Hand-over note after the visit to the car maker

The customer builds 1:10 and 1:8 radio-controlled cars and needs a steering servo for them: a waterproof metal-gear servo of standard size. Drivers run through rain, mud and puddles, and they jam the wheels against kerbs. The steering has its own servo saver for crashes.

What they need:
- 9 kg cm at stall on 6 V, and 60 degrees in 0.14 s unloaded. The supply is 4.8 to 6 V from the receiver.
- 120 degrees of commanded travel, from the usual 1 to 2 ms pulse. A shaft forced further must not damage the servo.
- A lasting load of 1.5 kg on a link 20 mm from the shaft.
- No more than about 1 degree of free play at the shaft when new.
- It must keep working after a short dunk in a puddle.

What it must fit:
- A chassis opening of 41 x 20.5 mm, with four M3 screws on 48.4 x 10 mm. The shaft stands 10 mm from the middle of the opening, toward the end where the lead leaves.
- No more than 30 mm below the mounting face, and 20 mm above it to the end of the shaft.
- The standard 25-tooth spline, 5.9 mm across, with an M3 screw in the shaft's end.
- A lead of at least 300 mm with the standard three-way plug of 2.54 mm pitch.

A T horn and a single-arm horn go in the box with their screw, and should offer at least three link radii between 10 and 25 mm. All of that together may weigh up to 70 g.

They expect to take 100,000 a year. It sells in the middle of the market: drivers will pay for gears that last, but every part will be looked at for cost.

## Design

**From 9 kg cm back to the motor**

9 kg cm is 0.88 N m. On a link at 20 mm that is 44 N, and on a horn hole at 12 mm it is 73 N. The lasting load asks 1.5 x 9.81 x 0.020 = 0.29 N m, a third of stall. So stall sizes the teeth and bearings, and the lasting load sizes the cooling.

The opening allows a body of 40 x 20 mm, which leaves room for a motor can 17 mm across. An ordinary brushed motor, 18 mm long, runs free at 17,200 rpm. 60 degrees in 0.14 s is 71.4 rpm, so the ratio is about 240. With 0.15 ohm in bridge and lead, the motor stalls at 6 / 3.45 = 1.74 A. Less 0.2 A for its own friction, at 2.96 mN m/A, that gives 4.56 mN m. At 0.95 a stage, four stages pass 0.81, and 4.56 x 240 x 0.81 = 0.887 N m. That passes the 0.883 asked by under 1%, on a guessed 0.95 and without the shaft O-ring's drag, so it isn't shown. A coreless motor would respond faster, but costs more and the brief doesn't ask for it.

**Folding 240 to 1 into a 40 mm box**

Three stages would need about 6.2 to 1 each. With ten teeth of module 0.5 on the last pinion, the last wheel would be over 31 mm across, in a 20 mm case. Four stages it is: 10:52 and 12:48 at module 0.3, 10:35 at 0.4 and 10:33 at 0.5. The last wheel is 17.1 mm across in a room of 17.7, and with a 34th tooth it would rub on the drafted wall.

Laid in a line, the four centre distances add up to 38 mm, and the motor's and last wheel's radii bring that to 55. So I fold the train on two pins. The first and third gears share a centre pin; the second turns on an outer pin only 0.3 mm off the motor's axis. That puts the outer pin above the motor pinion, so a hood on the gear deck carries the pin over it, and the second wheel becomes a cup over the hood.

Ten teeth would be undercut, so the pinions are shifted out by 0.4 and the wheels in by as much, which keeps the centres standard. The pinions of the three compound gears are 42CrMo4 at 30 HRC, since their few teeth meet most often. The first two wheels and the lightly loaded motor pinion are brass, which is quicker to turn and hob, and this is a mid-priced servo. The third wheel and the output gear are of the pinions' steel, though they take longer to cut. At stall their flanks are pressed at up to 1240 and 1310 MPa, and this steel, with a yield of about 750, gives way under the surface from about 1340. Brass would see 1000 and 1060, and gives way from about 560. Both have 0.005 mm of nickel against rust.

The last mesh carries 0.88 / 0.00825 = 107 N. Over 4.2 mm of face, with a form factor near 0.28, the output wheel's roots see 107 / (4.2 x 0.5 x 0.28), about 180 MPa, against a yield of 750. The third wheel comes to 160 MPa.

That wheel is pressed on its pinion 0.015 mm tight. The joint then bears 266 MPa, which at a friction of 0.1 holds 1.27 N m, and 0.28 pass through it at stall. The pinion's bore sees 710 MPa, and 0.001 mm more would take it past its yield, so the fit must be eased; the 0.04 mm that would suit a brass wheel would put 1900 there. In the output gear, the lower bearing is 0.006 mm tight, which closes its ring by under 0.004, less than its usual clearance. The stop pin's 0.01 mm is usual for a dowel in steel.

**What carries the shaft**

With the link on the 12 mm hole and at the end of the horn's boss, 22.4 mm above the lower bearing, the upper bearing takes 73 x 22.4 / 9.2 from the link and 33 N from the teeth: about 210 N. Plain bushes at a friction of 0.1 would eat up to 0.1 N m of a torque that has no margin. So there are two MR106 ball bearings, 9.2 mm apart, one in the top cover and one under the wheel on a post of the deck. Their static rating is 218 N, which is thin: a ball joint 2 mm beyond the boss would take the upper one to about 227 N.

The compound gears run greased on hardened pins. The last mesh alone bends the 2 mm centre pin to about 113 x 6.5 x 5.6 / 12.1 / 0.785 = 430 MPa, which hardened steel takes. Its ends stand in brass bushes, because the pin alone would put about twice the pressure on the nylon.

**Heat, water and the shells**

Holding 0.29 N m takes about 0.7 A, or 0.7² x 3.3 = 1.6 W in the windings. An all-nylon body would be cheaper but would keep that heat in. The middle case is therefore aluminium 6063, extruded, sawn and milled, with a cradle bored 0.06 mm over the can. It is a straight section 21.7 mm long, so at this volume an extrusion die suits it, with no draft to spoil the cradle. Both covers and the deck are moulded in 30% glass-filled nylon.

Four 1.7 x 30 mm screws clamp everything from below. At 150 N each they put 14 MPa under their washer heads. The top cover stands on the deck and stays 0.1 mm off the case's lip, so the clamping force has one path.

At each seam a 0.7 mm O-ring runs unbroken outside the screws and is squeezed to 0.52, or 26%. The upper one is squeezed between case and top cover. The lower one seals outward against the case's wall, because the bottom cover is only 1.54 mm thick and a ring pressing on its face would bow it. That ring slides in over 20 degree lead-ins. The shaft has an O-ring squeezed by 21%, each screw head one squeezed by 20%, and the lead a rubber grommet with 1.2 mm bores on 1.35 mm cores.

**Knowing and limiting the angle**

A 5 kilohm potentiometer under the deck reads the shaft directly, so play in the train doesn't reach the reading. An acetal driver in the output gear grips its D shaft with two ribs.

The third wheel passes over the output wheel, and a stop pin standing on that wheel would hit it at about 133 degrees. Ribs in the top cover therefore catch the pin at 95, well outside the commanded 60. At stall the pin takes 0.88 / 0.0061 = 144 N and bends to about 580 MPa, so it is hardened.

The board lies beside the motor, pressed by the bottom cover against shoulders of the case. It has an H-bridge, a regulator and a controller, which aren't in the model yet. Two wires go to the motor, and three rise to the potentiometer with a loop of slack, so that the board can hang out for soldering. There is no fuse or current sensor: the firmware, a separate job, must cut the drive to a third after 2 s of stall.

**Putting it together**

The first wheel reaches under the outer pin's boss, so it slides in sideways before the centre pin is set. Potentiometer and motor are screwed to the deck, and the deck is pressed on the case by two dowels. The upper seam ring goes round it, then the second gear, the output gear with the potentiometer centred, the third gear and the top cover. The soldered board, the bottom cover and the screws close it from below. For service, the four screws and the top cover come off, and the three upper gears lift out in reverse order.

**Against the brief**

- Opening and screws: met. The body is 40 x 20 mm below the ears, for 41 x 20.5, with 4.5 mm holes on 48.4 x 10 and the shaft 10 mm from the middle, toward the lead. The grommet stands out 1.9 mm, so the servo goes in lead end first.
- Heights: met, 27.3 mm of 30 below the mounting face and 18.2 of 20 above.
- Spline and M3 screw: met, with 25 teeth, 5.9 mm across, and a thread 6 mm deep.
- Travel: the shaft is free to turn 60 degrees each way; how it follows the pulse depends on the firmware and is to be tested.
- Forced travel: the stops are sized for stall, but the blow at speed has to be worked out; to be tested.
- Stall torque and speed: 0.88 N m and 0.14 s on paper, without margin. Run-up and drag will make it slower than that, so the motor must be stronger and faster; to be tested, as is running at 4.8 V.
- Lasting load: to be tested for temperature.
- Free play: estimated at 0.7 degrees; to be tested.
- Gears that last: not shown, as the second wheel's brass flanks give way at stall; needs that wheel in steel, then a wear sum and an endurance run.
- Dunking: to be tested.
- Lead: met, about 370 mm, with the standard plug.
- Horns: met, with radii of 12, 16.5, 17 and 21.5 mm.
- Mass: estimated at 60 g for the servo alone. Lead and plug add about 4 g, the horns and their screw about 5, which makes 69 g of the 70 allowed; to be weighed.
- Cost: not costed; each part needs a price at 100,000 a year.

Some weak spots stay open. On the 12 mm hole a ball joint can take the upper bearing slightly past its static rating at stall: that hole must move out, or the bearing grow. The steel flanks of the last mesh are within 3% of yielding at stall, and a stronger motor or a jam at speed adds to that: they need harder steel or a wider face. The second wheel's brass flanks, pressed at 660 MPa, give way there, so it must be of steel too, and pressed on its pinion less tightly. Play will grow with use. The nickel will wear off the steel flanks, where the grease has to keep rust away. The steel pinions run on steel pins and depend on their phosphate coat and grease. The press fits of the first and third gears have the least reserve, and the pressed bushes, outer pin and dowels depend on how closely the mouldings hold size; all these fits have to be worked out at their tolerances. The case's lip round the upper ring is only 0.28 mm thick, so it needs care in handling.

design.py (build123d, millimetres) builds the pieces and their assembly, and ends with product, the parts list, where each made piece names the folder of its shop programs. Its other words: bodies: what moves as one, the first standing still; joins: how the copies of a body hold; joints: a tree, each at 0 in the pose drawn; couples: gears, screws, belts and cables; cables: drawn only; order: each copy with the way it comes from, and how far; show: about six seconds of the product at work; beside: lies by the product; part_of: the larger machine; yearly: how many are made in a year; spec: the ratings, loads, sizes and flows of such a product; drives: what moves each axis; tools: tool points with their payload. Part 1 of 2:

FILE: design.py
"""Standard-size waterproof metal-gear servo, 9 kg cm at 6 V, with its two horns and their screw."""
import math

from build123d import *


# Case and levels. It goes into a chassis opening of 41 x 20.5, lead end first
length, width, corner_r = 40, 20, 0.6
foot = 1.66  # height of the case screws' heads, on which the servo stands
case_z, seam_z, ear_z, shoulder_z, face_z, ring_z, step_z, top_z = 3.2, 25, 27.3, 37.3, 38.8, 40.2, 40.7, 45.5
draft, core_draft = 1, 0.5
lead_in, edge_break, press = 0.2, 0.15, 0.02
nylon_press = 0.04  # interference of fits in mouldings

# Case screws: plain under the head, and drawn to 150 N each, which is 14 MPa under the flange
screw_x, screw_y, screw_d, screw_length, screw_head_d = 17.3, 7.3, 1.7, 30, 3.6
screw_thread, screw_flange, screw_port, screw_clear, screw_pilot = 10, (4.8, 0.35), 2, 1.8, 1.35
screw_places = [(i * screw_x, j * screw_y) for i in (1, -1) for j in (1, -1)]

# Gear train: module, teeth of the pinion, teeth of the wheel; 240 to 1 in all. The first two wheels are brass, the third and the output gear steel.
# At stall the roots of the third wheel bear 160 MPa and those of the output wheel 180, for a yield of 750; their flanks bear 1240 and 1310, and would give way from 1340
stages = [(0.3, 10, 52), (0.3, 12, 48), (0.4, 10, 35), (0.5, 10, 33)]
shift, thinning, pressure_angle = 0.4, 0.015, 20  # pinions are shifted out and wheels in; each mesh has twice the thinning as backlash
centres = [module * (pinion + wheel) / 2 for module, pinion, wheel in stages]
output_x = 10
centre_x = output_x - centres[3]
outer_x = centre_x - centres[2]
motor_x = centre_x - centres[0]

# Seams: an O-ring, stretched by 3% round an unbroken spigot, and squeezed by a quarter to the gland's size.
# Above it lies round the deck, between the case and the top cover's rim. Below it seals outward against the case's wall, so the thin cover isn't loaded
seal_cord, gland = 0.7, 0.52
room_length, room_w = 37.7, 17.7  # the top cover's mouth, which takes the deck
deck_r = room_w / 2 + nylon_press / 2 - screw_y  # deck, rings, spigot and rebates are all rounded about the screws
seal_r = deck_r + seal_cord / 2
spigot_r, lower_rebate_r, upper_rebate_r, lower_rebate_depth = seal_r - gland / 2, seal_r + gland / 2, 2.42, 1.1
# The lower ring goes on greased, over a lead-in on the spigot's end and into one in the case's mouth (ISO 3601-2).
# A shelf on the cover pushes it past the mouth's lead-in, on to the straight wall
seal_lead_angle, spigot_lead, mouth_lead, lead_blend_r, shelf_h = 20, 0.3, 0.5, 0.15, 0.2
seal_lead_slope = math.tan(math.radians(seal_lead_angle))
lower_seal_z = case_z + (shelf_h + lower_rebate_depth) / 2
seam_gap = 0.1  # the top cover stands on the deck and clamps it, and stays clear of the case's lip
case_top = seam_z - seam_gap

# Middle case
case_wall, cradle_r, cradle_raw_d, port_r, port_slit, web_r, pocket_r = 1.3, 9.75, 16.5, 2.1, 1.2, 3, 1.6
crown_d, crown_slot, crown_z = 6, 1, 23  # room for the seat of the centre pin
peg_d, peg_length, peg_hole_depth, peg_places = 2, 2.5, 3.5, [(-3, 7.5), (-3, -7.5)]  # the deck's dowels
window, lead_z = (5.8, 2.6), 6.2  # way out for the lead, above the seam ring

# Top cover
cover_length, cover_corner_r, roof, edge_r = 40.4, 0.8, 1.3, 0.25
disc_r, tongue_w, tongue_x, tongue_r, blend_r = 9.8, 18, -13.8, 1.2, 3
arc_x, arc_r, arc_z, ring_d, step_d = -10.4, 6, 38.45, 13, 11
dimple_at, dimple_d, dimple_depth, pip_d = (2.2, 5.3), 2.5, 0.4, 1
witness_x, witness_d, mark_depth = -0.3, 2.6, 0.08  # the round mark over the centre pin's seat
label_x, label_length, label_w, label_t, label_margin = -7.2, 10.2, 15.5, 0.15, 0.3
# Standard servo mounting: four open 4.5 mm holes on 48.4 x 10
ear_span, ear_w, ear_t, ear_r, hole_d, hole_pitch, slot_w = 53.9, 18.8, 2.6, 1.6, 4.5, (48.4, 10), 2.6
rib_t, rib_h, rib_run, slot_chamfer = 1, 1.7, 6.2, 0.4
relief_r, screw_boss_r, pilot_z = 8.78, 2, 35.5
seat_z, pin_boss_d, bush_boss_d, bearing_boss_d, shaft_hole_d = 36.25, 3.8, 6.2, 12.4, 6.3
stop_x, stop_t, stop_y, stop_z, buttress = 1.3, 1.2, 5.15, 33.8, 4  # T-shaped stops, met at 95 degrees each way, for 145 N at stall

# Deck
deck_t, pad_t, deck_slip = 1.2, 1.25, 0.03
deck_z = seam_z - gland
deck_top, pad_z = deck_z + deck_t, deck_z - pad_t
hood_r, hood_open_x, hood_z, hood_top, motor_pad_r = 3.55, -9.2, 27.5, 28.6, 4.1
spine_w, post_shoulder_d, post_flat, post_bore = 3.4, 6.9, 2.6, 3.4
pot_boss_d = 3.6

# Gear pins: hardened needle rollers DIN 5402, greased. The centre pin stands in two brass bushes, which put 15 MPa on the nylon at stall;
# the outer pin is pressed into the deck
centre_pin, outer_pin, pin_top = (2, 13.8), (1.5, 9.8), 37.9
pin_slip, pin_press, gear_slip, first_slip, end_play = 0.01, 0.015, 0.02, 0.03, 0.05
bush_seat_d, bush_length, bush_proud = 4, 1.8, 0.1
bush_d = bush_seat_d + nylon_press
lower_bush_z, upper_bush_z = pin_top - centre_pin[1] - end_play, seat_z - bush_proud

# Compound gears: each wheel's underside, sizes and interference on its pinion's stub, and each pinion's face and bore. The second wheel is a cup over the motor pinion's hood. The third is steel, and so less tight
wheels = {1: dict(z=25.95, face=1.2, web=1.2, bore=3, tight=0.02), 2: dict(z=27.45, face=1.5, web=2, bore=3, tight=0.03), 3: dict(z=33.8, face=2.2, web=2.2, bore=4, tight=0.015)}
cup_d, cup_wall, cup_depth = 8.2, 1, 3
pinion_faces = {1: 1.9, 2: 3.7, 3: 4.45}
pinion_bores = {1: centre_pin[0] + first_slip, 2: outer_pin[0] + gear_slip, 3: centre_pin[0] + gear_slip}  # the first is wider, as its thin stub closes most in its wheel
nose_d, nose, stub_proud = 3, 0.25, 0.05  # the third pinion's nose stays inside the first pinion's roots, clear of the second wheel's tips
cup_z = wheels[2]["z"] + cup_depth
motor_pinion_z, motor_pinion_face, motor_pinion_bore = 25.25, 2, 1.48

# Output gear. Standard servo spline: 25 teeth, 5.9 across, with an M3 hole
spline_teeth, spline_d, spline_root_d, spline_land, spline_z, spline_chamfer = 25, 5.9, 5.22, 0.1, 41.5, 0.4
neck_d, neck, neck_cone = 5.1, 0.4, 0.6  # the cutters run out into this groove; its cone leads the bearing and the shaft's ring on
thread_d, thread_depth, tap_drill, tap_drill_depth, mouth_d = 3, 6, 2.5, 7.5, 3.3
drill_point = math.tan(math.radians(20)) / 2  # height of a 140 degree point, per mm of diameter
hub_z, hub_d, wheel_z, wheel_top, collar_d, journal_z = 27.5, 12.2, 29.35, 33.55, 6.6, 36.7
tip_chamfer = 0.4  # under the output wheel's tips, which pass over those of the first pinion
recess_d, recess_depth, socket_d, socket_flat, socket_r, socket_depth = 8.8, 0.3, 5, 2, 1.1, 2.5
stop_pin_r, stop_pin_d, stop_pin_length, stop_pin_hole, stop_pin_depth = 6.1, 1.5, 5, 1.49, 2.6
bearing = (6, 10, 2.5)  # both are MR106 (bore, outside, width), of 218 N static rating; a stalled link on a horn's inner hole asks 210 and 180
bearing_press, bearing_slip, shaft_play = 0.006, 0.01, 0.15  # the outer rings are pressed and the inner ones slide on; the end play takes up the mouldings' scatter
journal_d, bearing_seat_d = bearing[0] - bearing_slip, bearing[1] - bearing_press
socket_z, post_top = hub_z + bearing[2] + recess_depth, hub_z + bearing[2] - 0.1
shaft_seal_cord, shaft_seal_d, shaft_seal_room = 0.8, 7.26, 0.95
# Driver: an acetal liner of the socket, whose two ribs press on the flat of the potentiometer's shaft, so that it follows without play
driver_rib_r, driver_rib_y, driver_relief, driver_mouth = 0.3, 0.7, 0.1, 0.6

# Motor, potentiometer and board
motor_d, motor_length, motor_boss_d, motor_boss, motor_shaft_d, motor_screw_y, motor_tag_y, motor_tag = 17, 18, 5, 1.5, 1.5, 5.8, 6, 1.6
armature_d, armature_length, cradle_d, cradle_z = 11, 9.5, motor_d + 0.06, 4.8
pot_size, pot_h, pot_collar_d, pot_screw_y, pot_lug_t, pot_shaft_d, pot_flat, pot_tag_x, pot_tag = 9, 4.5, 5, 6.5, 1, 3, 1, 3.8, 1.8
board_z, board_t, board_gap, board_x, board_arc_r, board_notch = 10, 1, 0.2, -4, 8.9, 1.4
board_top = board_z + board_t
pad_pitch, lead_hole, wire_hole = 2, 0.9, 0.7
lead_pads = [(13.4, k * pad_pitch) for k in (-1, 0, 1)]  # signal, plus, minus
pot_pads = [(16.9, k * pad_pitch) for k in (-1, 0, 1)]  # 3.3 V, wiper, minus
motor_pads = [(0, k * motor_tag_y) for k in (-1, 1)]
loop_x, loop_r = 5, 2.4  # slack of the potentiometer's wires, which lets the board out of the case for soldering

# Bottom cover, grommet and lead
upstand_t, upstand_top, upstand_gap, ledge_length, ledge_t, ledge_xs = 0.9, 5, 0.05, 3, 1.3, (-2.2, 13.4)
crush_h, crush = 0.3, 0.15  # the pips under the board: their height when closed, and what is crushed off them
head_seal_cord, head_seal_d, head_seal_depth = 0.6, 3.1, 0.48  # rings under the screws' heads, squeezed by a fifth
flange_t, flange_lap, sleeve_length, grommet_squeeze, grip_d = 0.9, 0.6, 1, 0.15, 1.2  # the bores grip the cores, to seal them and take their pull
core_d, web_t, wire_d, turns, wrap_gap, wrap_r, wrap_z = 1.35, 0.5, 0.8, 3, 1.8, 4.6, 5.3
# Standard three-way servo plug, 2.54 mm pitch, with a key on the signal's side
plug_length, plug_w, plug_t, plug_pitch, plug_at, plug_key = 14, 8, 2.7, 2.54, (16, 18.5), 0.8
latch_x, latch_length, latch_w, latch_t = 6.8, 3.8, 1.2, 0.5

# Horns; the socket is 0.01 tight on the spline
arm_w, arm_t, horn_hole_d, horn_screw_hole, horn_socket, horn_boss_d, horn_boss_h, horn_play, horn_mouth = 11, 2.6, 2.5, 3.2, 3.6, 5, 3, -0.01, 0.45
t_horn = dict(reach=21, holes=(12, 17), hub_d=9.6, hub_h=3.6, marks=(7.2, -7.2), badge=(0, 7.4))
arm_horn = dict(reach=26, holes=(16.5, 21.5), hub_d=10, hub_h=4.4, marks=(), badge=(8.6, 0))
horn_collar, horn_core_d, horn_core_r, horn_head_d, horn_head_depth = 0.8, 1, 4, 6, 1
ejector_d, ejector_y, sleeve_d, badge_d, badge_depth = 3, 3, 7.8, 3.8, 0.25  # ejectors' marks, and the recess of the tooth number

UP = (Align.CENTER, Align.CENTER, Align.MIN)


def level(z):
    return Plane.XY.offset(z)


def tip_d(module, teeth, profile_shift):
    return module * (teeth + 2 + 2 * profile_shift)


def teeth_outline(module, teeth, profile_shift, z=0):
    """Involute spur teeth at height z, the first on +x."""
    alpha, pitch_r = math.radians(pressure_angle), module * teeth / 2
    base_r, tip_r = pitch_r * math.cos(alpha), tip_d(module, teeth, profile_shift) / 2
    root_r = tip_r - 2.25 * module
    start_r = max(base_r, root_r)

    def flank(tooth, side, r):
        roll = math.acos(min(base_r / r, 1))
        half = (math.pi / 2 + 2 * profile_shift * math.tan(alpha) - thinning / module) / teeth + math.tan(alpha) - alpha - math.tan(roll) + roll
        turn = 2 * math.pi * tooth / teeth + side * half
        return r * math.cos(turn), r * math.sin(turn)

    with BuildSketch(level(z)) as outline:
        with BuildLine():
            for k in range(teeth):
                for side in (-1, 1):
                    ThreePointArc(*(flank(k, side, r) for r in (start_r, (start_r + tip_r) / 2, tip_r)))
                    if start_r > root_r:
                        Line(flank(k, side, root_r), flank(k, side, start_r))
                RadiusArc(flank(k, -1, tip_r), flank(k, 1, tip_r), -tip_r)
                RadiusArc(flank(k, 1, root_r), flank(k + 1, -1, root_r), -root_r)
        make_face()
    return outline.sketch


def spline_points(play=0):
    """The corners of the V teeth, which have right-angled grooves between them and a small land at the tip."""
    pitch, half = 2 * math.pi / spline_teeth, spline_land / spline_d
    corners = ((spline_d, -half), (spline_d, half), (spline_root_d, pitch / 2))
    return [((d / 2 + play) * math.cos(k * pitch + turn), (d / 2 + play) * math.sin(k * pitch + turn)) for k in range(spline_teeth) for d, turn in corners]


def spline_outline(z, play=0):
    with BuildSketch(level(z)) as outline:
        Polygon(*spline_points(play), align=None)
    return outline.sketch


def turned_section(points):
    """A half section (r, z), to be revolved about z."""
    with BuildSketch(Plane.XZ) as section:
        with BuildLine():
            Polyline(*points, close=True)
        make_face()
    return section.sketch


def bore_section(d, z0, z1):
    """A through bore with a lead-in at both ends."""
    return turned_section([(0, z0), (d / 2 + edge_break, z0), (d / 2, z0 + edge_break), (d / 2, z1 - edge_break), (d / 2 + edge_break, z1), (0, z1)])


def round_the_screws(r, *heights):
    """The outline that runs at r round the four case screws."""
    with BuildSketch(*map(level, heights)) as outline:
        RectangleRounded(2 * (screw_x + r), 2 * (screw_y + r), r)
    return outline.sketch


def socket_outline(z, over=0):
    """The output gear's socket, with its flat toward the stop pin."""
    with BuildSketch(level(z)) as outline:
        Circle(socket_d / 2 + over)
        split(bisect_by=Plane.YZ.offset(socket_flat + over), keep=Keep.BOTTOM)
        fillet(outline.vertices().group_by(Axis.X)[-1], socket_r + over)
    return outline.sketch


def make_top_cover():
    ceiling_z, dome_z = shoulder_z - roof, face_z - roof
    pocket_top, seat_top = journal_z + bearing[2], upper_bush_z + bush_length
    with BuildPart() as cover:
        # Walls and skirt, drafted both ways from the ears' underside
        with BuildSketch(level(ear_z)):
            RectangleRounded(cover_length, width, cover_corner_r)
        extrude(amount=shoulder_z - ear_z, taper=draft)
        with BuildSketch(level(ear_z)):
            RectangleRounded(length, width, cover_corner_r)
        extrude(amount=seam_z - ear_z, taper=core_draft)
        # Raised face, arc over the outer pin, rings round the shaft
        with BuildSketch(level(shoulder_z)) as raised:
            with Locations(((tongue_x + output_x) / 2, 0)):
                RectangleRounded(output_x - tongue_x, tongue_w, tongue_r)
            with Locations((output_x, 0)):
                Circle(disc_r)
            fillet([v for v in raised.vertices() if 0 < v.X < output_x], blend_r)
        extrude(amount=face_z - shoulder_z, taper=draft)
        fillet(cover.faces().sort_by(Axis.Z)[-1].edges(), edge_r)
        for x, r, z0, z1 in ((arc_x, arc_r, shoulder_z, arc_z), (output_x, ring_d / 2, face_z, ring_z), (output_x, step_d / 2, ring_z, step_z)):
            with BuildPart() as step:
                with BuildSketch(level(z0)):
                    with Locations((x, 0)):
                        Circle(r)
                extrude(amount=z1 - z0, taper=draft)
                fillet(step.edges().sort_by(Axis.Z)[-1], edge_r)
        with BuildSketch(level(face_z)):
            with Locations((label_x, 0)):
                RectangleRounded(label_length + 2 * label_margin, label_w + 2 * label_margin, label_margin)
        extrude(amount=-label_t, mode=Mode.SUBTRACT)
        with Locations((*dimple_at, face_z - dimple_depth)):
            Cone(dimple_d / 2 - dimple_depth, dimple_d / 2, dimple_depth, align=UP, mode=Mode.SUBTRACT)
            Cone(pip_d / 2, pip_d / 4, dimple_depth * 0.75, align=UP)
        with Locations((witness_x, 0, face_z)):
            Hole(witness_d / 2, mark_depth)
        # Ears with their open holes and ribs
        with BuildSketch(level(ear_z)) as ears:
            RectangleRounded(ear_span, ear_w, ear_r)
            with GridLocations(*hole_pitch, 2, 2):
                Circle(hole_d / 2, mode=Mode.SUBTRACT)
            with GridLocations(ear_span, hole_pitch[1], 2, 2):
                Rectangle(ear_span - hole_pitch[0], slot_w, mode=Mode.SUBTRACT)
            chamfer([v for v in ears.vertices() if abs(v.X) > ear_span / 2 - slot_chamfer and abs(v.Y) < hole_pitch[1] / 2 + slot_w * 0.6], slot_chamfer)
        extrude(amount=ear_t, taper=draft)
        with BuildSketch(Plane.XZ):
            for side in (1, -1):
                with BuildLine():
                    Polyline((side * length / 2, ear_z + ear_t), (side * (length / 2 + rib_run), ear_z + ear_t), (side * length / 2, ear_z + ear_t + rib_h), close=True)
                make_face()
        extrude(amount=rib_t / 2, both=True)
        # Gear room: its mouth grips the deck, its rim covers the seam ring, and a screw boss in each corner stands on the deck
        extrude(round_the_screws(room_w / 2 - screw_y, seam_z), amount=deck_top - seam_z, mode=Mode.SUBTRACT)
        with BuildSketch(level(deck_top)):
            RectangleRounded(room_length, room_w, corner_r)
        extrude(amount=ceiling_z - deck_top, taper=core_draft, mode=Mode.SUBTRACT)
        with BuildSketch(level(ceiling_z)):
            with GridLocations(2 * screw_x, 2 * screw_y, 2, 2):
                Circle(screw_boss_r)
            with GridLocations(2 * screw_x, 2 * screw_y + screw_boss_r, 2, 2):
                Rectangle(2 * screw_boss_r, screw_boss_r)
            with GridLocations(2 * screw_x + screw_boss_r, 2 * screw_y, 2, 2):
                Rectangle(screw_boss_r, 2 * screw_boss_r)
        extrude(amount=deck_top - ceiling_z, taper=core_draft)
        with BuildSketch(level(deck_top)):
            with Locations((output_x, 0)):
                Circle(relief_r)
        extrude(amount=ceiling_z - deck_top, taper=core_draft, mode=Mode.SUBTRACT)
        with BuildSketch(level(ceiling_z)):
            with Locations(((tongue_x + roof + output_x) / 2, 0)):
                RectangleRounded(output_x - tongue_x - roof, tongue_w - 2 * (roof - 0.1), corner_r)
        extrude(amount=dome_z - ceiling_z, taper=draft, mode=Mode.SUBTRACT)
        for x, r, z in ((output_x, disc_r - roof, dome_z), (arc_x, arc_r - roof, arc_z - roof)):
            with BuildSketch(level(ceiling_z)):
                with Locations((x, 0)):
                    Circle(r)
            extrude(amount=z - ceiling_z, taper=draft, mode=Mode.SUBTRACT)
        # Seats of the centre pin's bush, the outer pin and the bearing, and the two stop ribs
        for x, boss_d, seat_d in ((centre_x, bush_boss_d, bush_seat_d), (outer_x, pin_boss_d, outer_pin[0] + pin_slip)):
            with Locations((x, 0, seat_z)):
                Cylinder(boss_d / 2, dome_z - seat_z, align=UP)
                Cylinder(seat_d / 2, seat_top - seat_z, align=UP, mode=Mode.SUBTRACT)
                Cone(seat_d / 2 + edge_break, seat_d / 2, edge_break, align=UP, mode=Mode.SUBTRACT)
        with Locations((output_x, 0, journal_z)):
            Cylinder(bearing_boss_d / 2, dome_z - journal_z, align=UP)
        rib_length = room_w / 2 + lead_in - stop_y
        with BuildSketch(level(dome_z)):
            with Locations(*[(output_x - stop_x - stop_t / 2, side * (stop_y + rib_length / 2)) for side in (1, -1)]):
                Rectangle(stop_t, rib_length)
            with Locations(*[(output_x - stop_x - buttress / 2, side * stop_pin_r) for side in (1, -1)]):
                Rectangle(buttress, stop_t)
        extrude(amount=stop_z - dome_z, taper=core_draft)
        seat_r, free_r = (bearing[1] - press) / 2, recess_d / 2
        pocket = [(0, journal_z), (seat_r + lead_in, journal_z), (seat_r, journal_z + lead_in), (seat_r, pocket_top), (free_r, pocket_top), (free_r, pocket_top + 0.1), (shaft_seal_d / 2 + lead_in, pocket_top + 0.1),
                  (shaft_seal_d / 2, pocket_top + 0.1 + lead_in), (shaft_seal_d / 2, pocket_top + shaft_seal_room), (shaft_hole_d / 2, pocket_top + shaft_seal_room), (shaft_hole_d / 2, step_z), (0, step_z)]
        revolve(Pos(output_x, 0) * turned_section(pocket), Axis((output_x, 0, 0), (0, 0, 1)), mode=Mode.SUBTRACT)
        with Locations(*[(x, y, deck_top) for x, y in screw_places]):
            Cone(screw_pilot / 2 + 0.04, screw_pilot / 2 - 0.06, pilot_z - deck_top, align=UP, mode=Mode.SUBTRACT)
            Cone(screw_d / 2, screw_pilot / 2, 2 * lead_in, align=UP, mode=Mode.SUBTRACT)
    return cover.part


def case_section():
    """The extruded profile: a cradle for the motor, a room for the board and four open screw ports."""
    with BuildSketch() as room:
        with Locations(((motor_x + length / 2 - case_wall) / 2, 0)):
            Rectangle(length / 2 - case_wall - motor_x, width - 2 * case_wall)
        with Locations((motor_x, 0)):
            Circle(cradle_r, mode=Mode.SUBTRACT)
        fillet(room.vertices().group_by(Axis.X)[0], web_r)
        with Locations(*[(screw_x + port_r, side * (screw_y + port_r)) for side in (1, -1)]):
            RectangleRounded(4 * port_r, 4 * port_r, port_r, mode=Mode.SUBTRACT)
        fillet([v for v in room.vertices() if v.X > screw_x - port_r - 0.1 and (v.X > screw_x + 1 or abs(v.Y) > screw_y + 1)], 0.5)
    with BuildSketch() as section:
        RectangleRounded(length, width, corner_r)
        add(room.sketch, mode=Mode.SUBTRACT)
        with Locations((motor_x, 0)):
            Circle(cradle_raw_d / 2, mode=Mode.SUBTRACT)
        for x, y in screw_places:
            with Locations(Location((x, y), math.degrees(math.atan2(-y, -math.copysign(y, x))))):
                Circle(screw_port / 2, mode=Mode.SUBTRACT)
                Rectangle(port_r + 0.5, port_slit, align=(Align.MIN, Align.CENTER), mode=Mode.SUBTRACT)
    return section.sketch


def make_middle_case():
    with BuildPart() as case:
        extrude(level(case_z) * case_section(), amount=case_top - case_z)
        with Locations((motor_x, 0, cradle_z)):
            Cylinder(cradle_d / 2, case_top - cradle_z, align=UP, mode=Mode.SUBTRACT)
        # Upper end: the rebate on whose floor deck and ring lie, and the holes for the deck's dowels
        extrude(round_the_screws(upper_rebate_r, deck_z), amount=gland, mode=Mode.SUBTRACT)
        with BuildSketch(level(crown_z)):
            with Locations((centre_x, 0)):
                SlotCenterToCenter(crown_slot, crown_d, rotation=90)
        extrude(amount=case_top - crown_z, mode=Mode.SUBTRACT)
        with Locations(*[(x, y, deck_z) for x, y in peg_places]):
            CounterSinkHole(peg_d / 2, peg_d / 2 + lead_in, peg_hole_depth, 90)
        # Lower end: the wall that the ring seals on, its lead-in, whose edges are rounded by tumbling, and the board's pocket
        extrude(round_the_screws(lower_rebate_r, case_z), amount=lower_rebate_depth, mode=Mode.SUBTRACT)
        extrude(round_the_screws(lower_rebate_r + mouth_lead * seal_lead_slope, case_z), amount=mouth_lead, taper=seal_lead_angle, mode=Mode.SUBTRACT)
        with BuildSketch(level(case_z)):
            RectangleRounded(length - 2 * case_wall, width - 2 * case_wall, pocket_r)
        extrude(amount=board_top - case_z, mode=Mode.SUBTRACT)
        with BuildSketch(Plane.YZ.offset(length / 2)):
            with Locations((0, lead_z)):
                SlotOverall(*window)
        extrude(amount=-2 * case_wall, mode=Mode.SUBTRACT)
    return case.part


def make_deck():
    pot_lug_z, boss_top, bush_mouth = pad_z - pot_h + pot_lug_t, cup_z - stub_proud - end_play, lower_bush_z + bush_length - bush_proud
    with BuildPart() as deck:
        # The plate's unbroken edge carries the seam ring below and enters the top cover above
        extrude(round_the_screws(deck_r, deck_z), amount=deck_t)
        chamfer(deck.edges().group_by(Axis.Z)[-1], edge_break)
        with Locations(*[(x, y, deck_top) for x, y in screw_places]):
            Hole(screw_clear / 2)
        # Underside: pads for the motor, the bush and the potentiometer, tied by ribs, and two dowels that are pressed into the case
        with BuildSketch(level(pad_z)):
            for x, r, arm in ((motor_x, motor_pad_r, motor_screw_y), (output_x, pot_size / 2, pot_screw_y)):
                with Locations((x, 0)):
                    Circle(r)
                    SlotCenterToCenter(2 * arm, spine_w, rotation=90)
            with Locations(((motor_x + output_x + pot_screw_y) / 2, 0)):
                SlotCenterToCenter(output_x + pot_screw_y - motor_x, spine_w)
            with Locations((centre_x, 0)):
                Circle(bush_boss_d / 2)
        extrude(amount=pad_t)
        with BuildSketch(level(deck_z)):
            with Locations((output_x, pot_screw_y), (output_x, -pot_screw_y)):
                Circle(pot_boss_d / 2)
        extrude(amount=pot_lug_z - deck_z, taper=draft)
        with BuildPart() as pegs:
            with Locations(*[(x, y, deck_z - peg_length) for x, y in peg_places]):
                Cylinder((peg_d + nylon_press) / 2, peg_length, align=UP)
            chamfer(pegs.edges().group_by(Axis.Z)[0], lead_in)
        # Hood over the motor pinion, open toward gear 1; it carries the outer pin
        with BuildSketch(level(deck_top)):
            with Locations((motor_x, 0)):
                Circle(hood_r)
            split(bisect_by=Plane.YZ.offset(hood_open_x), keep=Keep.BOTTOM)
        extrude(amount=hood_top - deck_top, taper=draft)
        with Locations((outer_x, 0, hood_z)):
            Cylinder(pin_boss_d / 2, boss_top - hood_z, align=UP)
        with Locations((motor_x, 0, pad_z)):
            Cylinder(motor_boss_d / 2 + deck_slip, hood_z - pad_z, align=UP, mode=Mode.SUBTRACT)
            Cone(motor_boss_d / 2 + lead_in, motor_boss_d / 2, lead_in, align=UP, mode=Mode.SUBTRACT)
            with GridLocations(1, 2 * motor_screw_y, 1, 2):
                Cylinder(0.9, deck_top - pad_z, align=UP, mode=Mode.SUBTRACT)
        with Locations((centre_x, 0, deck_top)):
            Cylinder(bush_boss_d / 2, bush_mouth - deck_top, align=UP)
        for x, seat_d, floor_z, mouth_z in ((centre_x, bush_seat_d, lower_bush_z, bush_mouth), (outer_x, outer_pin[0] - pin_press, pin_top - outer_pin[1], boss_top)):
            with Locations((x, 0, mouth_z)):
                CounterSinkHole(seat_d / 2, seat_d / 2 + edge_break, mouth_z - floor_z, 90)
        # Post of the lower bearing, with a flat that clears gear 1
        with BuildPart() as post:
            with Locations((output_x, 0, deck_top)):
                Cylinder(post_shoulder_d / 2, hub_z - shaft_play - deck_top, align=UP)
                Cylinder(journal_d / 2, post_top - deck_top, align=UP)
            chamfer(post.edges().group_by(Axis.Z)[-1], lead_in)
            split(bisect_by=Plane.YZ.offset(output_x - post_flat))
        with Locations((output_x, 0, pad_z)):
            Cone(post_bore / 2 + 0.07, post_bore / 2 - 0.07, post_top - pad_z, align=UP, mode=Mode.SUBTRACT)
            Cylinder(pot_collar_d / 2 + deck_slip, pad_t + 0.1, align=UP, mode=Mode.SUBTRACT)
        with Locations(*[(output_x, side * pot_screw_y, pot_lug_z) for side in (1, -1)]):
            Cylinder(screw_pilot / 2, deck_z + 0.2 - pot_lug_z, align=UP, mode=Mode.SUBTRACT)
    return deck.part


def make_bottom_cover():
    pilot_length, pilot_w = (size - 2 * (case_wall + upstand_gap) for size in (length, width))
    spigot_top = case_z + lower_rebate_depth - end_play
    ledges = [(x, side * (pilot_w - ledge_t - 0.4) / 2) for x in ledge_xs for side in (1, -1)]
    with BuildPart() as cover:
        with BuildSketch(level(case_z)):
            RectangleRounded(length, width, corner_r)
        extrude(amount=foot - case_z, taper=draft)
        # Spigot of the seam ring, unbroken round the screws, with a rounded lead-in at its end and the ring's shelf at its foot
        extrude(round_the_screws(lower_rebate_r, case_z), amount=shelf_h)
        extrude(round_the_screws(spigot_r, case_z), amount=spigot_top - spigot_lead - case_z)
        extrude(round_the_screws(spigot_r, spigot_top - spigot_lead), amount=spigot_lead, taper=seal_lead_angle)
        fillet(cover.faces().filter_by_position(Axis.Z, spigot_top - spigot_lead, spigot_top).edges().filter_by(Plane.XY), lead_blend_r)
        with BuildSketch(level(case_z)):
            Rectangle(pilot_length - 2 * upstand_t, pilot_w - 2 * upstand_t)
            with Locations(screw_places):
                Circle(spigot_r, mode=Mode.SUBTRACT)
        extrude(amount=spigot_top - case_z, mode=Mode.SUBTRACT)
        # Upstands on it enter the board's pocket first and centre the cover; they leave room for the grommet
        with BuildPart() as upstands:
            with BuildSketch(level(spigot_top)):
                with GridLocations(1, pilot_w - upstand_t, 1, 2):
                    Rectangle(2 * (screw_x - screw_boss_r), upstand_t)
                with GridLocations(pilot_length - upstand_t, 1, 2, 1):
                    Rectangle(upstand_t, 2 * (screw_y - screw_boss_r))
                with Locations((pilot_length / 2, 0)):
                    Rectangle(4 * upstand_t, window[0] + 2 * (flange_lap + lead_in), mode=Mode.SUBTRACT)
            extrude(amount=upstand_top - spigot_top)
            chamfer(upstands.edges().group_by(Axis.Z)[-1], lead_in)
        # Four ledges hold the board against the case's shoulders; their pips are crushed as the cover closes
        with BuildSketch(level(case_z)):
            with Locations(ledges):
                Rectangle(ledge_length, ledge_t)
        extrude(amount=board_z - crush_h - case_z, taper=draft)
        with Locations(*[(x, y, board_z - crush_h) for x, y in ledges]):
            Cone(crush_h, crush_h / 3, crush_h + crush, align=UP)
        with Locations(*[(x, y, foot) for x, y in screw_places]):
            Cylinder(screw_clear / 2, spigot_top - foot, align=UP, mode=Mode.SUBTRACT)
            Cylinder(head_seal_d / 2, head_seal_depth, align=UP, mode=Mode.SUBTRACT)
    return cover.part


def make_output_gear():
    module, _, teeth = stages[3]
    seat_r, journal_r, seat_top, neck_z = bearing_seat_d / 2, journal_d / 2, hub_z + bearing[2], spline_z - neck
    tip_r = tip_d(module, teeth, -shift) / 2
    with BuildPart() as gear:
        extrude(teeth_outline(module, teeth, -shift, wheel_z), amount=wheel_top - wheel_z)
        revolve(turned_section([(tip_r - tip_chamfer, wheel_z), (tip_r + tip_chamfer, wheel_z), (tip_r + tip_chamfer, wheel_z + 2 * tip_chamfer)]), Axis.Z, mode=Mode.SUBTRACT)
        revolve(turned_section([(0, hub_z), (hub_d / 2 - lead_in, hub_z), (hub_d / 2, hub_z + lead_in), (hub_d / 2, wheel_z), (0, wheel_z)]), Axis.Z)
        revolve(turned_section([(0, wheel_top), (collar_d / 2, wheel_top), (collar_d / 2, journal_z), (journal_r, journal_z), (journal_r, neck_z - neck_cone),
                                (neck_d / 2, neck_z), (neck_d / 2, spline_z), (0, spline_z)]), Axis.Z)
        extrude(spline_outline(spline_z), amount=top_z - spline_z)
        revolve(turned_section([(spline_d / 2 - spline_chamfer, top_z), (spline_d / 2 + spline_chamfer, top_z), (spline_d / 2 + spline_chamfer, top_z - 2 * spline_chamfer)]), Axis.Z, mode=Mode.SUBTRACT)
        # M3 for the horn screw
        revolve(turned_section([(0, top_z), (mouth_d / 2, top_z), (thread_d / 2, top_z - (mouth_d - thread_d) / 2), (thread_d / 2, top_z - thread_depth), (tap_drill / 2, top_z - thread_depth),
                                (tap_drill / 2, top_z - tap_drill_depth), (0, top_z - tap_drill_depth - drill_point * tap_drill)]), Axis.Z, mode=Mode.SUBTRACT)
        # Seat of the lower bearing, the socket for the potentiometer's driver, and the stop pin's hole
        revolve(turned_section([(0, hub_z), (seat_r + lead_in, hub_z), (seat_r, hub_z + lead_in), (seat_r, seat_top), (recess_d / 2, seat_top), (recess_d / 2, socket_z), (0, socket_z)]), Axis.Z, mode=Mode.SUBTRACT)
        extrude(socket_outline(socket_z), amount=socket_depth, mode=Mode.SUBTRACT)
        with Locations((stop_pin_r, 0, wheel_top)):
            Hole(stop_pin_hole / 2, stop_pin_depth)
    return gear.part


def make_potentiometer_driver():
    """Its mouth is at z = 0."""
    with BuildPart() as driver:
        extrude(socket_outline(0, nylon_press / 2), amount=socket_depth)
        chamfer(driver.edges().group_by(Axis.Z)[-1], lead_in)
        with BuildSketch():
            Circle(pot_shaft_d / 2)
            split(bisect_by=Plane.YZ.offset(pot_flat + driver_relief), keep=Keep.BOTTOM)
            with Locations(*[(pot_flat - nylon_press + driver_rib_r, side * driver_rib_y) for side in (1, -1)]):
                Circle(driver_rib_r, mode=Mode.SUBTRACT)
        extrude(amount=socket_depth, mode=Mode.SUBTRACT)
        Cone(pot_shaft_d / 2 + lead_in, pot_shaft_d / 2 + lead_in - driver_mouth, driver_mouth, align=UP, mode=Mode.SUBTRACT)
    return driver.part


def make_pin_bush():
    with BuildPart() as bush:
        Cylinder(bush_d / 2, bush_length, align=UP)
        chamfer(bush.edges().sort_by(Axis.Z)[0], edge_break)
        revolve(bore_section(centre_pin[0] + pin_slip, 0, bush_length), Axis.Z, mode=Mode.SUBTRACT)
    return bush.part


def wheel_body(number):
    """The wheel of a compound gear, standing on z = 0."""
    (module, _, teeth), size = stages[number - 1], wheels[number]
    web_z = cup_depth if number == 2 else 0
    with BuildPart() as wheel:
        extrude(teeth_outline(module, teeth, -shift), amount=size["face"])
        if web_z:
            Cylinder(cup_d / 2 + cup_wall, web_z + size["web"], align=UP)
            Cylinder(cup_d / 2, web_z, align=UP, mode=Mode.SUBTRACT)
        revolve(bore_section(size["bore"], web_z, web_z + size["web"]), Axis.Z, mode=Mode.SUBTRACT)
    return wheel.part


def stub_length(number):
    return wheels[number]["web"] + stub_proud


def stub_d(number):
    return wheels[number]["bore"] + wheels[number]["tight"]


def pinion_body(number):
    """The pinion of a compound gear: teeth above z = 0, and below it the stub that is pressed into the wheel."""
    (module, teeth, _), face, stub, stub_r = stages[number], pinion_faces[number], stub_length(number), stub_d(number) / 2
    top = face + (nose if number == 3 else 0)
    with BuildPart() as pinion:
        extrude(teeth_outline(module, teeth, shift), amount=face)
        revolve(turned_section([(0, -stub), (stub_r - edge_break, -stub), (stub_r, edge_break - stub), (stub_r, 0), (0, 0)]), Axis.Z)
        if top > face:
            Cylinder(nose_d / 2, top, align=UP)
        revolve(bore_section(pinion_bores[number], -stub, top), Axis.Z, mode=Mode.SUBTRACT)
    return pinion.part


def make_first_wheel():
    return wheel_body(1)


def make_second_wheel():
    return wheel_body(2)


def make_third_wheel():
    return wheel_body(3)


def make_first_pinion():
    return pinion_body(1)


def make_second_pinion():
    return pinion_body(2)


def make_third_pinion():
    return pinion_body(3)


def make_motor_pinion():
    module, teeth, _ = stages[0]
    with BuildPart() as pinion:
        extrude(teeth_outline(module, teeth, shift), amount=motor_pinion_face)
        revolve(bore_section(motor_pinion_bore, 0, motor_pinion_face), Axis.Z, mode=Mode.SUBTRACT)
    return pinion.part


def board_outline():
    with BuildSketch() as outline:
        end_x = length / 2 - case_wall - board_gap
        with Locations(((board_x + end_x) / 2, 0)):
            Rectangle(end_x - board_x, width - 2 * (case_wall + board_gap))
        with Locations((motor_x, 0)):
            Circle(board_arc_r, mode=Mode.SUBTRACT)
        with Locations(*[(screw_x + board_notch, side * (screw_y + board_notch)) for side in (1, -1)]):
            RectangleRounded(4 * board_notch, 4 * board_notch, board_notch, mode=Mode.SUBTRACT)
    return outline.sketch


def make_control_board():
    with BuildPart() as board:
        extrude(board_outline(), amount=board_t)
        for pads, hole in ((lead_pads, lead_hole), (pot_pads + motor_pads, wire_hole)):
            with Locations(pads):
                Cylinder(hole / 2, board_t, align=UP, mode=Mode.SUBTRACT)
    return board.part


def lead_slot():
    """The grommet's passage for the ribbon: three cores and the webs between them."""
    with BuildSketch(Plane.YZ) as slot:
        with GridLocations(core_d, 1, 3, 1):
            Circle(grip_d / 2)
        Rectangle(2 * core_d, web_t)
    return slot.sketch


def make_grommet():
    """Along x from the outside of the end wall; z = 0 is the middle of the lead. It is pushed into its window from inside."""
    body_w, body_h = (size + 2 * grommet_squeeze for size in window)
    flange_w, flange_h = (size + 2 * flange_lap for size in window)
    with BuildPart() as grommet:
        # Inner flange, body, and an outer flange that laps only at the sides, to pass the chassis
        for x, thick, size in ((-case_wall - flange_t, flange_t, (flange_w, flange_h)), (-case_wall, case_wall, (body_w, body_h)), (0, flange_t, (flange_w, body_h))):
            with BuildSketch(Plane.YZ.offset(x)):
                SlotOverall(*size)
            extrude(amount=thick)
        with BuildSketch(Plane.YZ.offset(flange_t)):
            SlotOverall(*window)
        extrude(amount=sleeve_length, taper=5)
        extrude(lead_slot(), amount=2 * (flange_t + sleeve_length), both=True, mode=Mode.SUBTRACT)
    return grommet.part


def make_label():
    with BuildPart() as label:
        Box(label_length, label_w, label_t, align=UP)
    return label.part


def horn_body(size, arms, hexagons):
    """A horn with its hub up; the first arm lies along +x and has a boss on its back for a ball stud."""
    reach, holes, top = size["reach"], size["holes"], arm_t + size["hub_h"]
    with BuildPart() as horn:
        with BuildSketch():
            for angle in arms:
                with Locations(Rot(0, 0, angle) * Pos((reach - arm_w / 2) / 2, 0)):
                    SlotCenterToCenter(reach - arm_w / 2, arm_w)
        extrude(amount=arm_t)
        fillet(horn.faces().sort_by(Axis.Z)[-1].edges(), edge_r)
        with BuildSketch(level(arm_t)):
            Circle(size["hub_d"] / 2)
        extrude(amount=size["hub_h"], taper=draft)
        fillet(horn.edges().sort_by(Axis.Z)[-1], edge_r)
        with BuildSketch(level(arm_t)):
            with Locations([Rot(0, 0, angle) * Pos(sum(holes) / 2, side * ejector_y) for angle in arms for side in (1, -1)] + [Pos(x, 0) for x in size["marks"]]):
                Circle(ejector_d / 2)
        extrude(amount=-mark_depth, mode=Mode.SUBTRACT)
        with Locations((0, 0, top)):
            Hole(sleeve_d / 2, mark_depth)
        with Locations((*size["badge"], arm_t)):
            Hole(badge_d / 2, badge_depth)
        with BuildSketch():
            with Locations((sum(holes) / 2, 0)):
                SlotCenterToCenter(holes[1] - holes[0], horn_boss_d)
        extrude(amount=-horn_boss_h, taper=draft)
        with BuildSketch(level(-horn_boss_h)):
            with Locations([Rot(0, 0, angle) * Pos(r, 0) for angle in arms for r in holes]):
                RegularPolygon(horn_hole_d / 2 + 0.1, 6) if hexagons else Circle(horn_hole_d / 2 - 0.06)
        extrude(amount=horn_boss_h + arm_t, taper=-core_draft - 0.1, mode=Mode.SUBTRACT)
        # Socket for the standard 25-tooth spline with its lead-in, and the seat of the screw's head
        extrude(spline_outline(top - horn_socket, horn_play), amount=horn_socket, mode=Mode.SUBTRACT)
        mouth_r = spline_root_d / 2 - end_play
        with Locations((0, 0, top - mark_depth - horn_mouth)):
            Cone(mouth_r, mouth_r + horn_mouth, horn_mouth, align=UP, mode=Mode.SUBTRACT)
        Cylinder(horn_screw_hole / 2, top, align=UP, mode=Mode.SUBTRACT)
        Cylinder(horn_head_d / 2, horn_head_depth, align=UP, mode=Mode.SUBTRACT)
    return horn.part


def make_t_horn():
    return horn_body(t_horn, (0, 90, 180), False)


def make_arm_horn():
    with BuildPart() as horn:
        add(horn_body(arm_horn, (0,), True))
        with BuildSketch(level(arm_t)):
            Circle(arm_w / 2 - edge_r - end_play)
            Circle(arm_horn["hub_d"] / 2 - 0.5, mode=Mode.SUBTRACT)
        extrude(amount=horn_collar)
        with BuildSketch(level(arm_t + arm_horn["hub_h"])):
            with PolarLocations(horn_core_r, 3, 90, 270):
                Circle(horn_core_d / 2)
        extrude(amount=-2 * horn_core_d, mode=Mode.SUBTRACT)
    return horn.part


# Bought parts


def make_motor():
    """The front face is at z = 0."""
    with BuildPart() as motor:
        with Locations((0, 0, -motor_length)):
            Cylinder(motor_d / 2, motor_length, align=UP)
        fillet(motor.edges().filter_by(GeomType.CIRCLE), 0.5)
        Cylinder(motor_boss_d / 2, motor_boss, align=UP)
        with Locations((0, 0, -motor_length - 1)):
            Cylinder(2.5, 1, align=UP)
        with Locations((0, motor_tag_y, -motor_length - motor_tag), (0, -motor_tag_y, -motor_length - motor_tag)):
            Box(0.4, 1.5, motor_tag, align=UP)
        with Locations((0, motor_screw_y, 0), (0, -motor_screw_y, 0)):
            Hole(0.8, 2.6)
        with Locations((0, 0, -motor_length)):
            Cylinder(motor_shaft_d / 2 + 0.02, motor_length + motor_boss, align=UP, mode=Mode.SUBTRACT)
        with Locations((0, 0, -motor_length / 2)):
            Cylinder(armature_d / 2 + 0.3, armature_length + 2, mode=Mode.SUBTRACT)
    return motor.part


def make_motor_rotor():
    with BuildPart() as rotor:
        with Locations((0, 0, end_play - motor_length)):
            Cylinder(motor_shaft_d / 2, motor_length - end_play + motor_pinion_z + motor_pinion_face - pad_z, align=UP)
        chamfer(rotor.edges().filter_by(GeomType.CIRCLE), 0.1)
        with Locations((0, 0, -motor_length / 2)):
            Cylinder(armature_d / 2, armature_length)
    return rotor.part


def make_potentiometer():
    """The mounting face is at z = 0."""
    with BuildPart() as pot:
        with BuildSketch(level(-pot_h)):
            RectangleRounded(pot_size, pot_size, 0.8)
        extrude(amount=pot_h)
        with BuildSketch(level(-pot_h)):
            SlotCenterToCenter(2 * pot_screw_y, pot_boss_d, rotation=90)
            with GridLocations(1, 2 * pot_screw_y, 1, 2):
                Circle(0.95, mode=Mode.SUBTRACT)
        extrude(amount=pot_lug_t)
        Cylinder(pot_collar_d / 2, pad_t, align=UP)
        with Locations(*[(pot_tag_x, y, -pot_h - pot_tag) for _, y in pot_pads]):
            Box(0.3, 1, pot_tag, align=UP)
        with Locations((0, 0, pad_t)):
            Hole(pot_shaft_d / 2 + 0.02, pot_h)
    return pot.part


def make_potentiometer_shaft():
    """A D shaft, which fits its driver one way only."""
    flat_z, end_z = post_top - pad_z, socket_z + socket_depth - recess_depth - pad_z
    with BuildPart() as shaft:
        with Locations((0, 0, pad_t - pot_h + end_play)):
            Cylinder(pot_shaft_d / 2, end_z + pot_h - pad_t - end_play, align=UP)
        with Locations((pot_flat + pot_shaft_d / 2, 0, flat_z)):
            Box(pot_shaft_d, pot_shaft_d, end_z, align=UP, mode=Mode.SUBTRACT)
        chamfer(shaft.edges().group_by(Axis.Z)[-1], lead_in)
    return shaft.part


def make_bearing_ring(outer):
    """One ring of a ball bearing, without balls, cage and shields"""
    bore, outside, thick = bearing
    mean = (bore + outside) / 2
    r0, r1 = ((mean + 0.2) / 2, outside / 2) if outer else (bore / 2, (mean - 0.2) / 2)
    with BuildPart() as ring:
        Cylinder(r1, thick, align=UP)
        Cylinder(r0, thick, align=UP, mode=Mode.SUBTRACT)
        chamfer([e for e in ring.edges().filter_by(GeomType.CIRCLE) if abs(e.radius - (r1 if outer else r0)) < 0.01], 0.1)
    return ring.part


def make_pin(d, pin_length):
    with BuildPart() as pin:
        Cylinder(d / 2, pin_length, align=UP)
        chamfer(pin.edges().filter_by(GeomType.CIRCLE), edge_break)
    return pin.part


def make_screw(d, shank, head_d, head_h, pointed):
    """Pan head with a cross recess; the head bears at z = 0."""
    tip_r, tip = (0.1 * d, 0.8 * d) if pointed else (0.38 * d, 0.12 * d)
    with BuildPart() as screw:
        revolve(turned_section([(0, -shank), (tip_r, -shank), (d / 2, tip - shank), (d / 2, 0), (head_d / 2, 0), (head_d / 2, head_h), (0, head_h)]), Axis.Z)
        fillet(screw.edges().group_by(Axis.Z)[-1], 0.45 * head_h)
        with BuildSketch(level(head_h)):
            Rectangle(0.55 * head_d, 0.14 * head_d)
            Rectangle(0.14 * head_d, 0.55 * head_d)
        extrude(amount=-0.6 * head_h, taper=5, mode=Mode.SUBTRACT)
    return screw.part

def make_case_screw():
    with BuildPart() as screw:
        add(make_screw(screw_d, screw_length, screw_head_d, foot, True))
        Cylinder(screw_flange[0] / 2, screw_flange[1], align=UP)
    return screw.part


def make_o_ring(bore, cord):
    with BuildPart() as ring:
        Torus((bore + cord) / 2, cord / 2)
    return ring.part


def make_seam_ring():
    """A thin O-ring, as it lies stretched round its spigot."""
    with BuildPart() as ring:
        with BuildSketch(Plane.YZ):
            with Locations((screw_y + seal_r, 0)):
                Circle(seal_cord / 2)
        sweep(path=round_the_screws(seal_r, 0).face().outer_wire())
    return ring.part


def make_plug():
    """The lead enters at x = 0."""
    along = (Align.MIN, Align.CENTER, Align.MIN)
    with BuildPart() as plug:
        with BuildSketch() as plan:
            Rectangle(plug_length, plug_w, align=along[:2])
            chamfer(plan.vertices().group_by(Axis.X)[-1], latch_t)
        extrude(amount=plug_t)
        with BuildSketch() as key:
            with Locations((0, plug_w / 2)):
                Rectangle(plug_length - latch_t, plug_key, align=Align.MIN)
            chamfer(key.vertices().group_by(Axis.X)[-1].sort_by(Axis.Y)[-1], latch_t)
        extrude(amount=plug_key)
        # A window across the three contacts, and in it a latch for each
        with Locations((latch_x, 0, plug_t - latch_t)):
            Box(latch_length, plug_w, latch_t, align=along, mode=Mode.SUBTRACT)
            with GridLocations(1, plug_pitch, 1, 3):
                Box(latch_length / 2, latch_w, latch_t, align=along)
        with Locations(*[(0, k * plug_pitch, plug_t / 2) for k in (-1, 0, 1)]):
            Box(plug_length - 0.8, 1.7, 1.7, align=(Align.MIN, Align.CENTER, Align.CENTER), mode=Mode.SUBTRACT)
            Box(plug_length, 1, 1, align=(Align.MIN, Align.CENTER, Align.CENTER), mode=Mode.SUBTRACT)
    return plug.part


def make_plug_contact():
    with BuildPart() as contact:
        Box(plug_length - 0.8, 1.7, 1.7, align=(Align.MIN, Align.CENTER, Align.CENTER))
        with Locations((plug_length / 2, 0, 0)):
            Box(plug_length, 0.7, 0.7, align=(Align.MIN, Align.CENTER, Align.CENTER), mode=Mode.SUBTRACT)
    return contact.part


def lead_core(k):
    """One core of the ribbon (-1 white, 0 red, 1 black): from its pad, through the grommet, three times round the case, to the plug."""
    a, b, r = length / 2 + wrap_gap, width / 2 + wrap_gap, wrap_r
    y, rise, sleeve_x = k * core_d, 3 * core_d, length / 2 + flange_t + sleeve_length
    z = wrap_z + (1 - k) * core_d
    way = [((*lead_pads[k + 1], board_z), (0, 0, -1)), ((length / 2 - case_wall - flange_t, y, lead_z), (1, 0, 0)), ((sleeve_x, y, lead_z), (1, 0, 0)),
           ((sleeve_x + 3.8 + 0.2 * y, 0.6 * y - 3.8, (lead_z + z) / 2), (0, -1, 0.25 * (1 - k))), ((a - 1, 1.3 - b, z), (-1, -0.9, 0))]
    for turn in range(turns):
        way += [((a - r, -b, z), (-1, 0, 0)), ((0, -b - 0.4, z - 0.2), (-1, 0, 0)), ((r - a, -b, z), (-1, 0, 0)), ((-a, r - b, z - 0.2), (0, 1, -0.06)), ((-a, b - r, z - 1.2), (0, 1, -0.06)), ((r - a, b, z - 1.2), (1, 0, 0))]
        if turn < turns - 1:
            z += rise
            way += [((a - r, b, z), (1, 0, 0)), ((a, b - r, z), (0, -1, 0)), ((a, r - b, z), (0, -1, 0))]
    way += [((0, b + 3.2 - 0.8 * y, 8.5 - 0.8 * y), (1, 0.3, -0.65)), ((plug_at[0], plug_at[1] - k * plug_pitch, plug_t / 2), (1, 0, 0))]
    return [["frame", list(point), list(heading)] for point, heading in way]


def pot_wire(x, y):
    """From its pad, in a loop over the board, to the potentiometer's tag."""
    low, high = board_top + loop_r, board_top + 3 * loop_r
    way = [((x, y, board_top), (0, 0, 1)), ((x - loop_r, y, low), (-1, 0, 0)), ((loop_x, y, low), (-1, 0, 0)), ((loop_x - loop_r, y, low + loop_r), (0, 0, 1)),
           ((loop_x, y, high), (1, 0, 0)), ((output_x + pot_tag_x - 0.15, y, high), (1, 0, 0))]
    return [["frame", list(point), list(heading)] for point, heading in way]


def lying(x, y, heading, size, back):
    tilt = math.atan2(horn_boss_h, size["holes"][0] - horn_boss_d / 2 + back)
    return Location((x, y, back * math.sin(tilt))) * Rot(0, 0, heading) * Rot(0, -math.degrees(tilt), 0)


if __name__ == "__main__":
    case_screw, head_ring, seam_ring, contact = make_case_screw(), make_o_ring(screw_d, head_seal_cord), make_seam_ring(), make_plug_contact()
    motor_screw, pot_screw, bush = make_screw(1.6, 4, 3.2, 1.3, False), make_screw(screw_d, 5, 3.2, 1.41, True), make_pin_bush()
    # A pinion is turned by half a pitch where a tooth of its wheel points at it
    half_pitch = [180 / pinion for _, pinion, _ in stages]
    assembly = Compound(children=[
        Location() * make_middle_case(),  # Middle case-1
        Location() * make_top_cover(),  # Top cover-1
        Location() * make_bottom_cover(),  # Bottom cover-1
        Location() * make_deck(),  # Gear deck-1
        Location((label_x, 0, face_z - label_t)) * make_label(),  # Label-1
        *[Location((0, 0, z)) * seam_ring for z in (deck_z + gland / 2, lower_seal_z)],  # Seam ring
        *[Location((x, y, foot), (180, 0, 0)) * case_screw for x, y in screw_places],  # Case screw
        *[Location((x, y, foot + head_seal_depth / 2)) * head_ring for x, y in screw_places],  # Screw O-ring
        Location((output_x, 0, 0)) * make_output_gear(),  # Output gear-1
        Location((output_x, 0, socket_z)) * make_potentiometer_driver(),  # Potentiometer driver-1
        Location((output_x + stop_pin_r, 0, wheel_top - stop_pin_depth)) * make_pin(stop_pin_d, stop_pin_length),  # Stop pin-1
        Location((output_x, 0, journal_z)) * make_bearing_ring(False),  # Upper bearing inner ring-1
        Location((output_x, 0, journal_z)) * make_bearing_ring(True),  # Upper bearing outer ring-1
        Location((output_x, 0, hub_z)) * make_bearing_ring(False),  # Lower bearing inner ring-1
        Location((output_x, 0, hub_z)) * make_bearing_ring(True),  # Lower bearing outer ring-1
        Location((output_x, 0, journal_z + bearing[2] + (shaft_seal_room + 0.05) / 2)) * make_o_ring(bearing[0], shaft_seal_cord),  # Shaft O-ring-1
        Location((centre_x, 0, lower_bush_z)) * bush,  # Pin bush-1
        Location((centre_x, 0, upper_bush_z + bush_length), (180, 0, 0)) * bush,  # Pin bush-2
        Location((centre_x, 0, pin_top - centre_pin[1])) * make_pin(*centre_pin),  # Centre pin-1
        Location((outer_x, 0, pin_top - outer_pin[1])) * make_pin(*outer_pin),  # Outer pin-1
        Location((centre_x, 0, wheels[1]["z"])) * make_first_wheel(),  # First wheel-1
        Location((centre_x, 0, wheels[1]["z"] + wheels[1]["web"]), half_pitch[1]) * make_first_pinion(),  # First pinion-1
        Location((outer_x, 0, wheels[2]["z"])) * make_second_wheel(),  # Second wheel-1
        Location((outer_x, 0, cup_z + wheels[2]["web"])) * make_second_pinion(),  # Second pinion-1
        Location((centre_x, 0, wheels[3]["z"])) * make_third_wheel(),  # Third wheel-1
        Location((centre_x, 0, wheels[3]["z"]), (180, 0, 0)) * make_third_pinion(),  # Third pinion-1
        Location((motor_x, 0, pad_z)) * make_motor(),  # Motor-1
        Location((motor_x, 0, pad_z)) * make_motor_rotor(),  # Motor rotor-1
        Location((motor_x, 0, motor_pinion_z), half_pitch[0]) * make_motor_pinion(),  # Motor pinion-1
        *[Location((motor_x, side * motor_screw_y, deck_top)) * motor_screw for side in (1, -1)],  # Motor screw
        Location((output_x, 0, pad_z)) * make_potentiometer(),  # Potentiometer-1
        Location((output_x, 0, pad_z)) * make_potentiometer_shaft(),  # Potentiometer shaft-1
        *[Location((output_x, side * pot_screw_y, pad_z - pot_h), (180, 0, 0)) * pot_screw for side in (1, -1)],  # Potentiometer screw
        Location((0, 0, board_z)) * make_control_board(),  # Control board-1
        Location((length / 2, 0, lead_z)) * make_grommet(),  # Grommet-1
        Location((*plug_at, 0)) * make_plug(),  # Plug-1
        *[Location((plug_at[0], plug_at[1] + k * plug_pitch, plug_t / 2)) * contact for k in (-1, 0, 1)],  # Plug contact
        lying(-56, -17, 0, t_horn, t_horn["reach"]) * make_t_horn(),  # T horn-1
        lying(-68.5, -4, 90, arm_horn, arm_w / 2) * make_arm_horn(),  # Arm horn-1
        Location((-58.5, 15, 2.8), (-90, 0, 0)) * make_screw(thread_d, 6, 5.6, 2.4, False),  # Horn screw-1
    ])

nylon, brass = dict(material="PA6-GF30", finish="#1e1e20 plastic"), dict(material="brass C360", finish="brass")
steel = dict(material="alloy steel 42CrMo4", finish="blackened steel")  # cut as sold, at 30 HRC; a phosphate coat holds the grease in which the pinions run on their pins
plated = dict(material="alloy steel 42CrMo4", finish="steel")  # the same steel at 30 HRC, with 0.005 mm of chemical nickel against rust; the drawn sizes hold over it
motor_name = "brushed DC motor 17 x 18, 6 V, 3.3 ohm, 17200 rpm and 0.2 A free, 4.8 mN m and 1.8 A at stall"
pot_name = "servo potentiometer 5 kOhm, 270 degrees, with mounting lugs and 3 mm D shaft"
plug_name = "three-way servo plug, 2.54 mm pitch, with crimped contacts, 3 A"
above, below = [0, 0, 1], [0, 0, -1]


def put(way, travel, *copies):
    return {"put": list(copies), "from": way, "travel": travel}


def copies(name, count):
    return [f"{name}-{k + 1}" for k in range(count)]


def spindle(name, x, z):
    return {"name": name, "type": "hinge", "on": "frame", "moves": name, "at": [x, 0, z], "axis": above}


def mesh(follows, drive, stage, pinion, wheel):
    return {"follows": follows, "drive": drive, "ratio": -stages[stage][2] / stages[stage][1], "between": [pinion, wheel]}


product = {
    "name": "Waterproof metal-gear RC servo, standard size, 9 kg cm",
    "yearly": 100000,
    "part_of": "radio-controlled car",
    "pieces": {
        "Middle case": {"folder": "middle_case", "material": "aluminium 6063-T6", "finish": "aluminium"},
        "Top cover": {"folder": "top_cover", **nylon},
        "Bottom cover": {"folder": "bottom_cover", **nylon},
        "Gear deck": {"folder": "gear_deck", **nylon},
        "T horn": {"folder": "t_horn", **nylon},
        "Arm horn": {"folder": "arm_horn", **nylon},
        "Label": {"folder": "label", "material": "PET", "finish": "white plastic"},
        "Grommet": {"folder": "grommet", "material": "rubber NBR", "finish": "black rubber"},
        "Output gear": {"folder": "output_gear", **plated},
        "First wheel": {"folder": "first_wheel", **brass},
        "Second wheel": {"folder": "second_wheel", **brass},
        "Third wheel": {"folder": "third_wheel", **plated},
        "Motor pinion": {"folder": "motor_pinion", **brass},
        "First pinion": {"folder": "first_pinion", **steel},
        "Second pinion": {"folder": "second_pinion", **steel},
        "Third pinion": {"folder": "third_pinion", **steel},
        "Pin bush": {"folder": "pin_bush", **brass},
        "Potentiometer driver": {"folder": "potentiometer_driver", "material": "acetal (POM)", "finish": "white plastic"},
        "Control board": {"folder": "control_board", "material": "FR4", "finish": "green plastic"},
        "Motor": {"bought": motor_name, "material": "steel", "finish": "zinc steel", "grams": 11,
                  "threads": [{"male": False, "d": 1.6, "pitch": 0.35, "from": [0, side * motor_screw_y, 0], "to": [0, side * motor_screw_y, -2.6]} for side in (1, -1)]},
        "Motor rotor": {"bought": motor_name, "material": "steel", "finish": "steel", "grams": 4.5},
        "Potentiometer": {"bought": pot_name, "material": "PBT-GF30", "finish": "#20402c plastic", "grams": 0.8},
        "Potentiometer shaft": {"bought": pot_name, "material": "brass", "finish": "brass", "grams": 0.6},
        **{f"{place} bearing {ring} ring": {"bought": "ball bearing MR106, 6 x 10 x 2.5", "material": "bearing steel 100Cr6", "finish": "steel", "grams": 0.3} for place in ("Upper", "Lower") for ring in ("inner", "outer")},
        "Centre pin": {"bought": "hardened ground pin 2 x 13.8, DIN 5402", "material": "bearing steel 100Cr6", "finish": "steel", "grams": 0.34},
        "Outer pin": {"bought": "hardened ground pin 1.5 x 9.8, DIN 5402", "material": "bearing steel 100Cr6", "finish": "steel", "grams": 0.14},
        "Stop pin": {"bought": "hardened ground dowel pin 1.5 x 5, ISO 8734", "material": "bearing steel 100Cr6", "finish": "steel", "grams": 0.07},
        "Case screw": {"bought": "washer-head tapping screw 1.7 x 30, flange 4.8, thread 10 long", "material": "steel", "finish": "blackened steel", "grams": 0.65,
                       "threads": [{"male": True, "d": screw_d, "pitch": -0.7, "from": [0, 0, screw_thread - screw_length], "to": [0, 0, -screw_length]}]},
        "Motor screw": {"bought": "ISO7045 M1.6x4"},
        "Potentiometer screw": {"bought": "TAPPING 1.7x5"},
        "Horn screw": {"bought": "ISO7045 M3x6", "finish": "blackened steel"},
        "Shaft O-ring": {"bought": "ORING 6x0.8", "material": "rubber NBR"},
        "Screw O-ring": {"bought": "ORING 1.7x0.6", "material": "rubber NBR"},
        "Seam ring": {"bought": "O-ring NBR 33.5 x 0.7", "material": "rubber NBR", "finish": "black rubber", "grams": 0.04},
        "Plug": {"bought": plug_name, "material": "PA6", "finish": "black plastic", "grams": 0.2},
        "Plug contact": {"bought": plug_name, "material": "phosphor bronze", "finish": "tin", "grams": 0.08},
    },
    "bodies": {
        "frame": ["Middle case-1"],
        "output": ["Output gear-1", "Stop pin-1", "Upper bearing inner ring-1", "Lower bearing outer ring-1", "Potentiometer driver-1", "Potentiometer shaft-1"],
        "third gear": ["Third wheel-1", "Third pinion-1"],
        "second gear": ["Second wheel-1", "Second pinion-1"],
        "first gear": ["First wheel-1", "First pinion-1"],
        "rotor": ["Motor rotor-1", "Motor pinion-1"],
    },
    "joins": [
        ["First pinion-1", "First wheel-1", "press"], ["Second pinion-1", "Second wheel-1", "press"], ["Third pinion-1", "Third wheel-1", "press"],
        ["Motor pinion-1", "Motor rotor-1", "press"], ["Stop pin-1", "Output gear-1", "press"],
        ["Upper bearing outer ring-1", "Top cover-1", "press"], ["Lower bearing outer ring-1", "Output gear-1", "press"],
        ["Potentiometer driver-1", "Output gear-1", "press"], ["Potentiometer shaft-1", "Potentiometer driver-1", "press"],
        ["Pin bush-1", "Gear deck-1", "press"], ["Pin bush-2", "Top cover-1", "press"], ["Outer pin-1", "Gear deck-1", "press"],
        ["Gear deck-1", "Middle case-1", "press"], ["Gear deck-1", "Top cover-1", "press"],
        ["Label-1", "Top cover-1", "glue"],
    ],
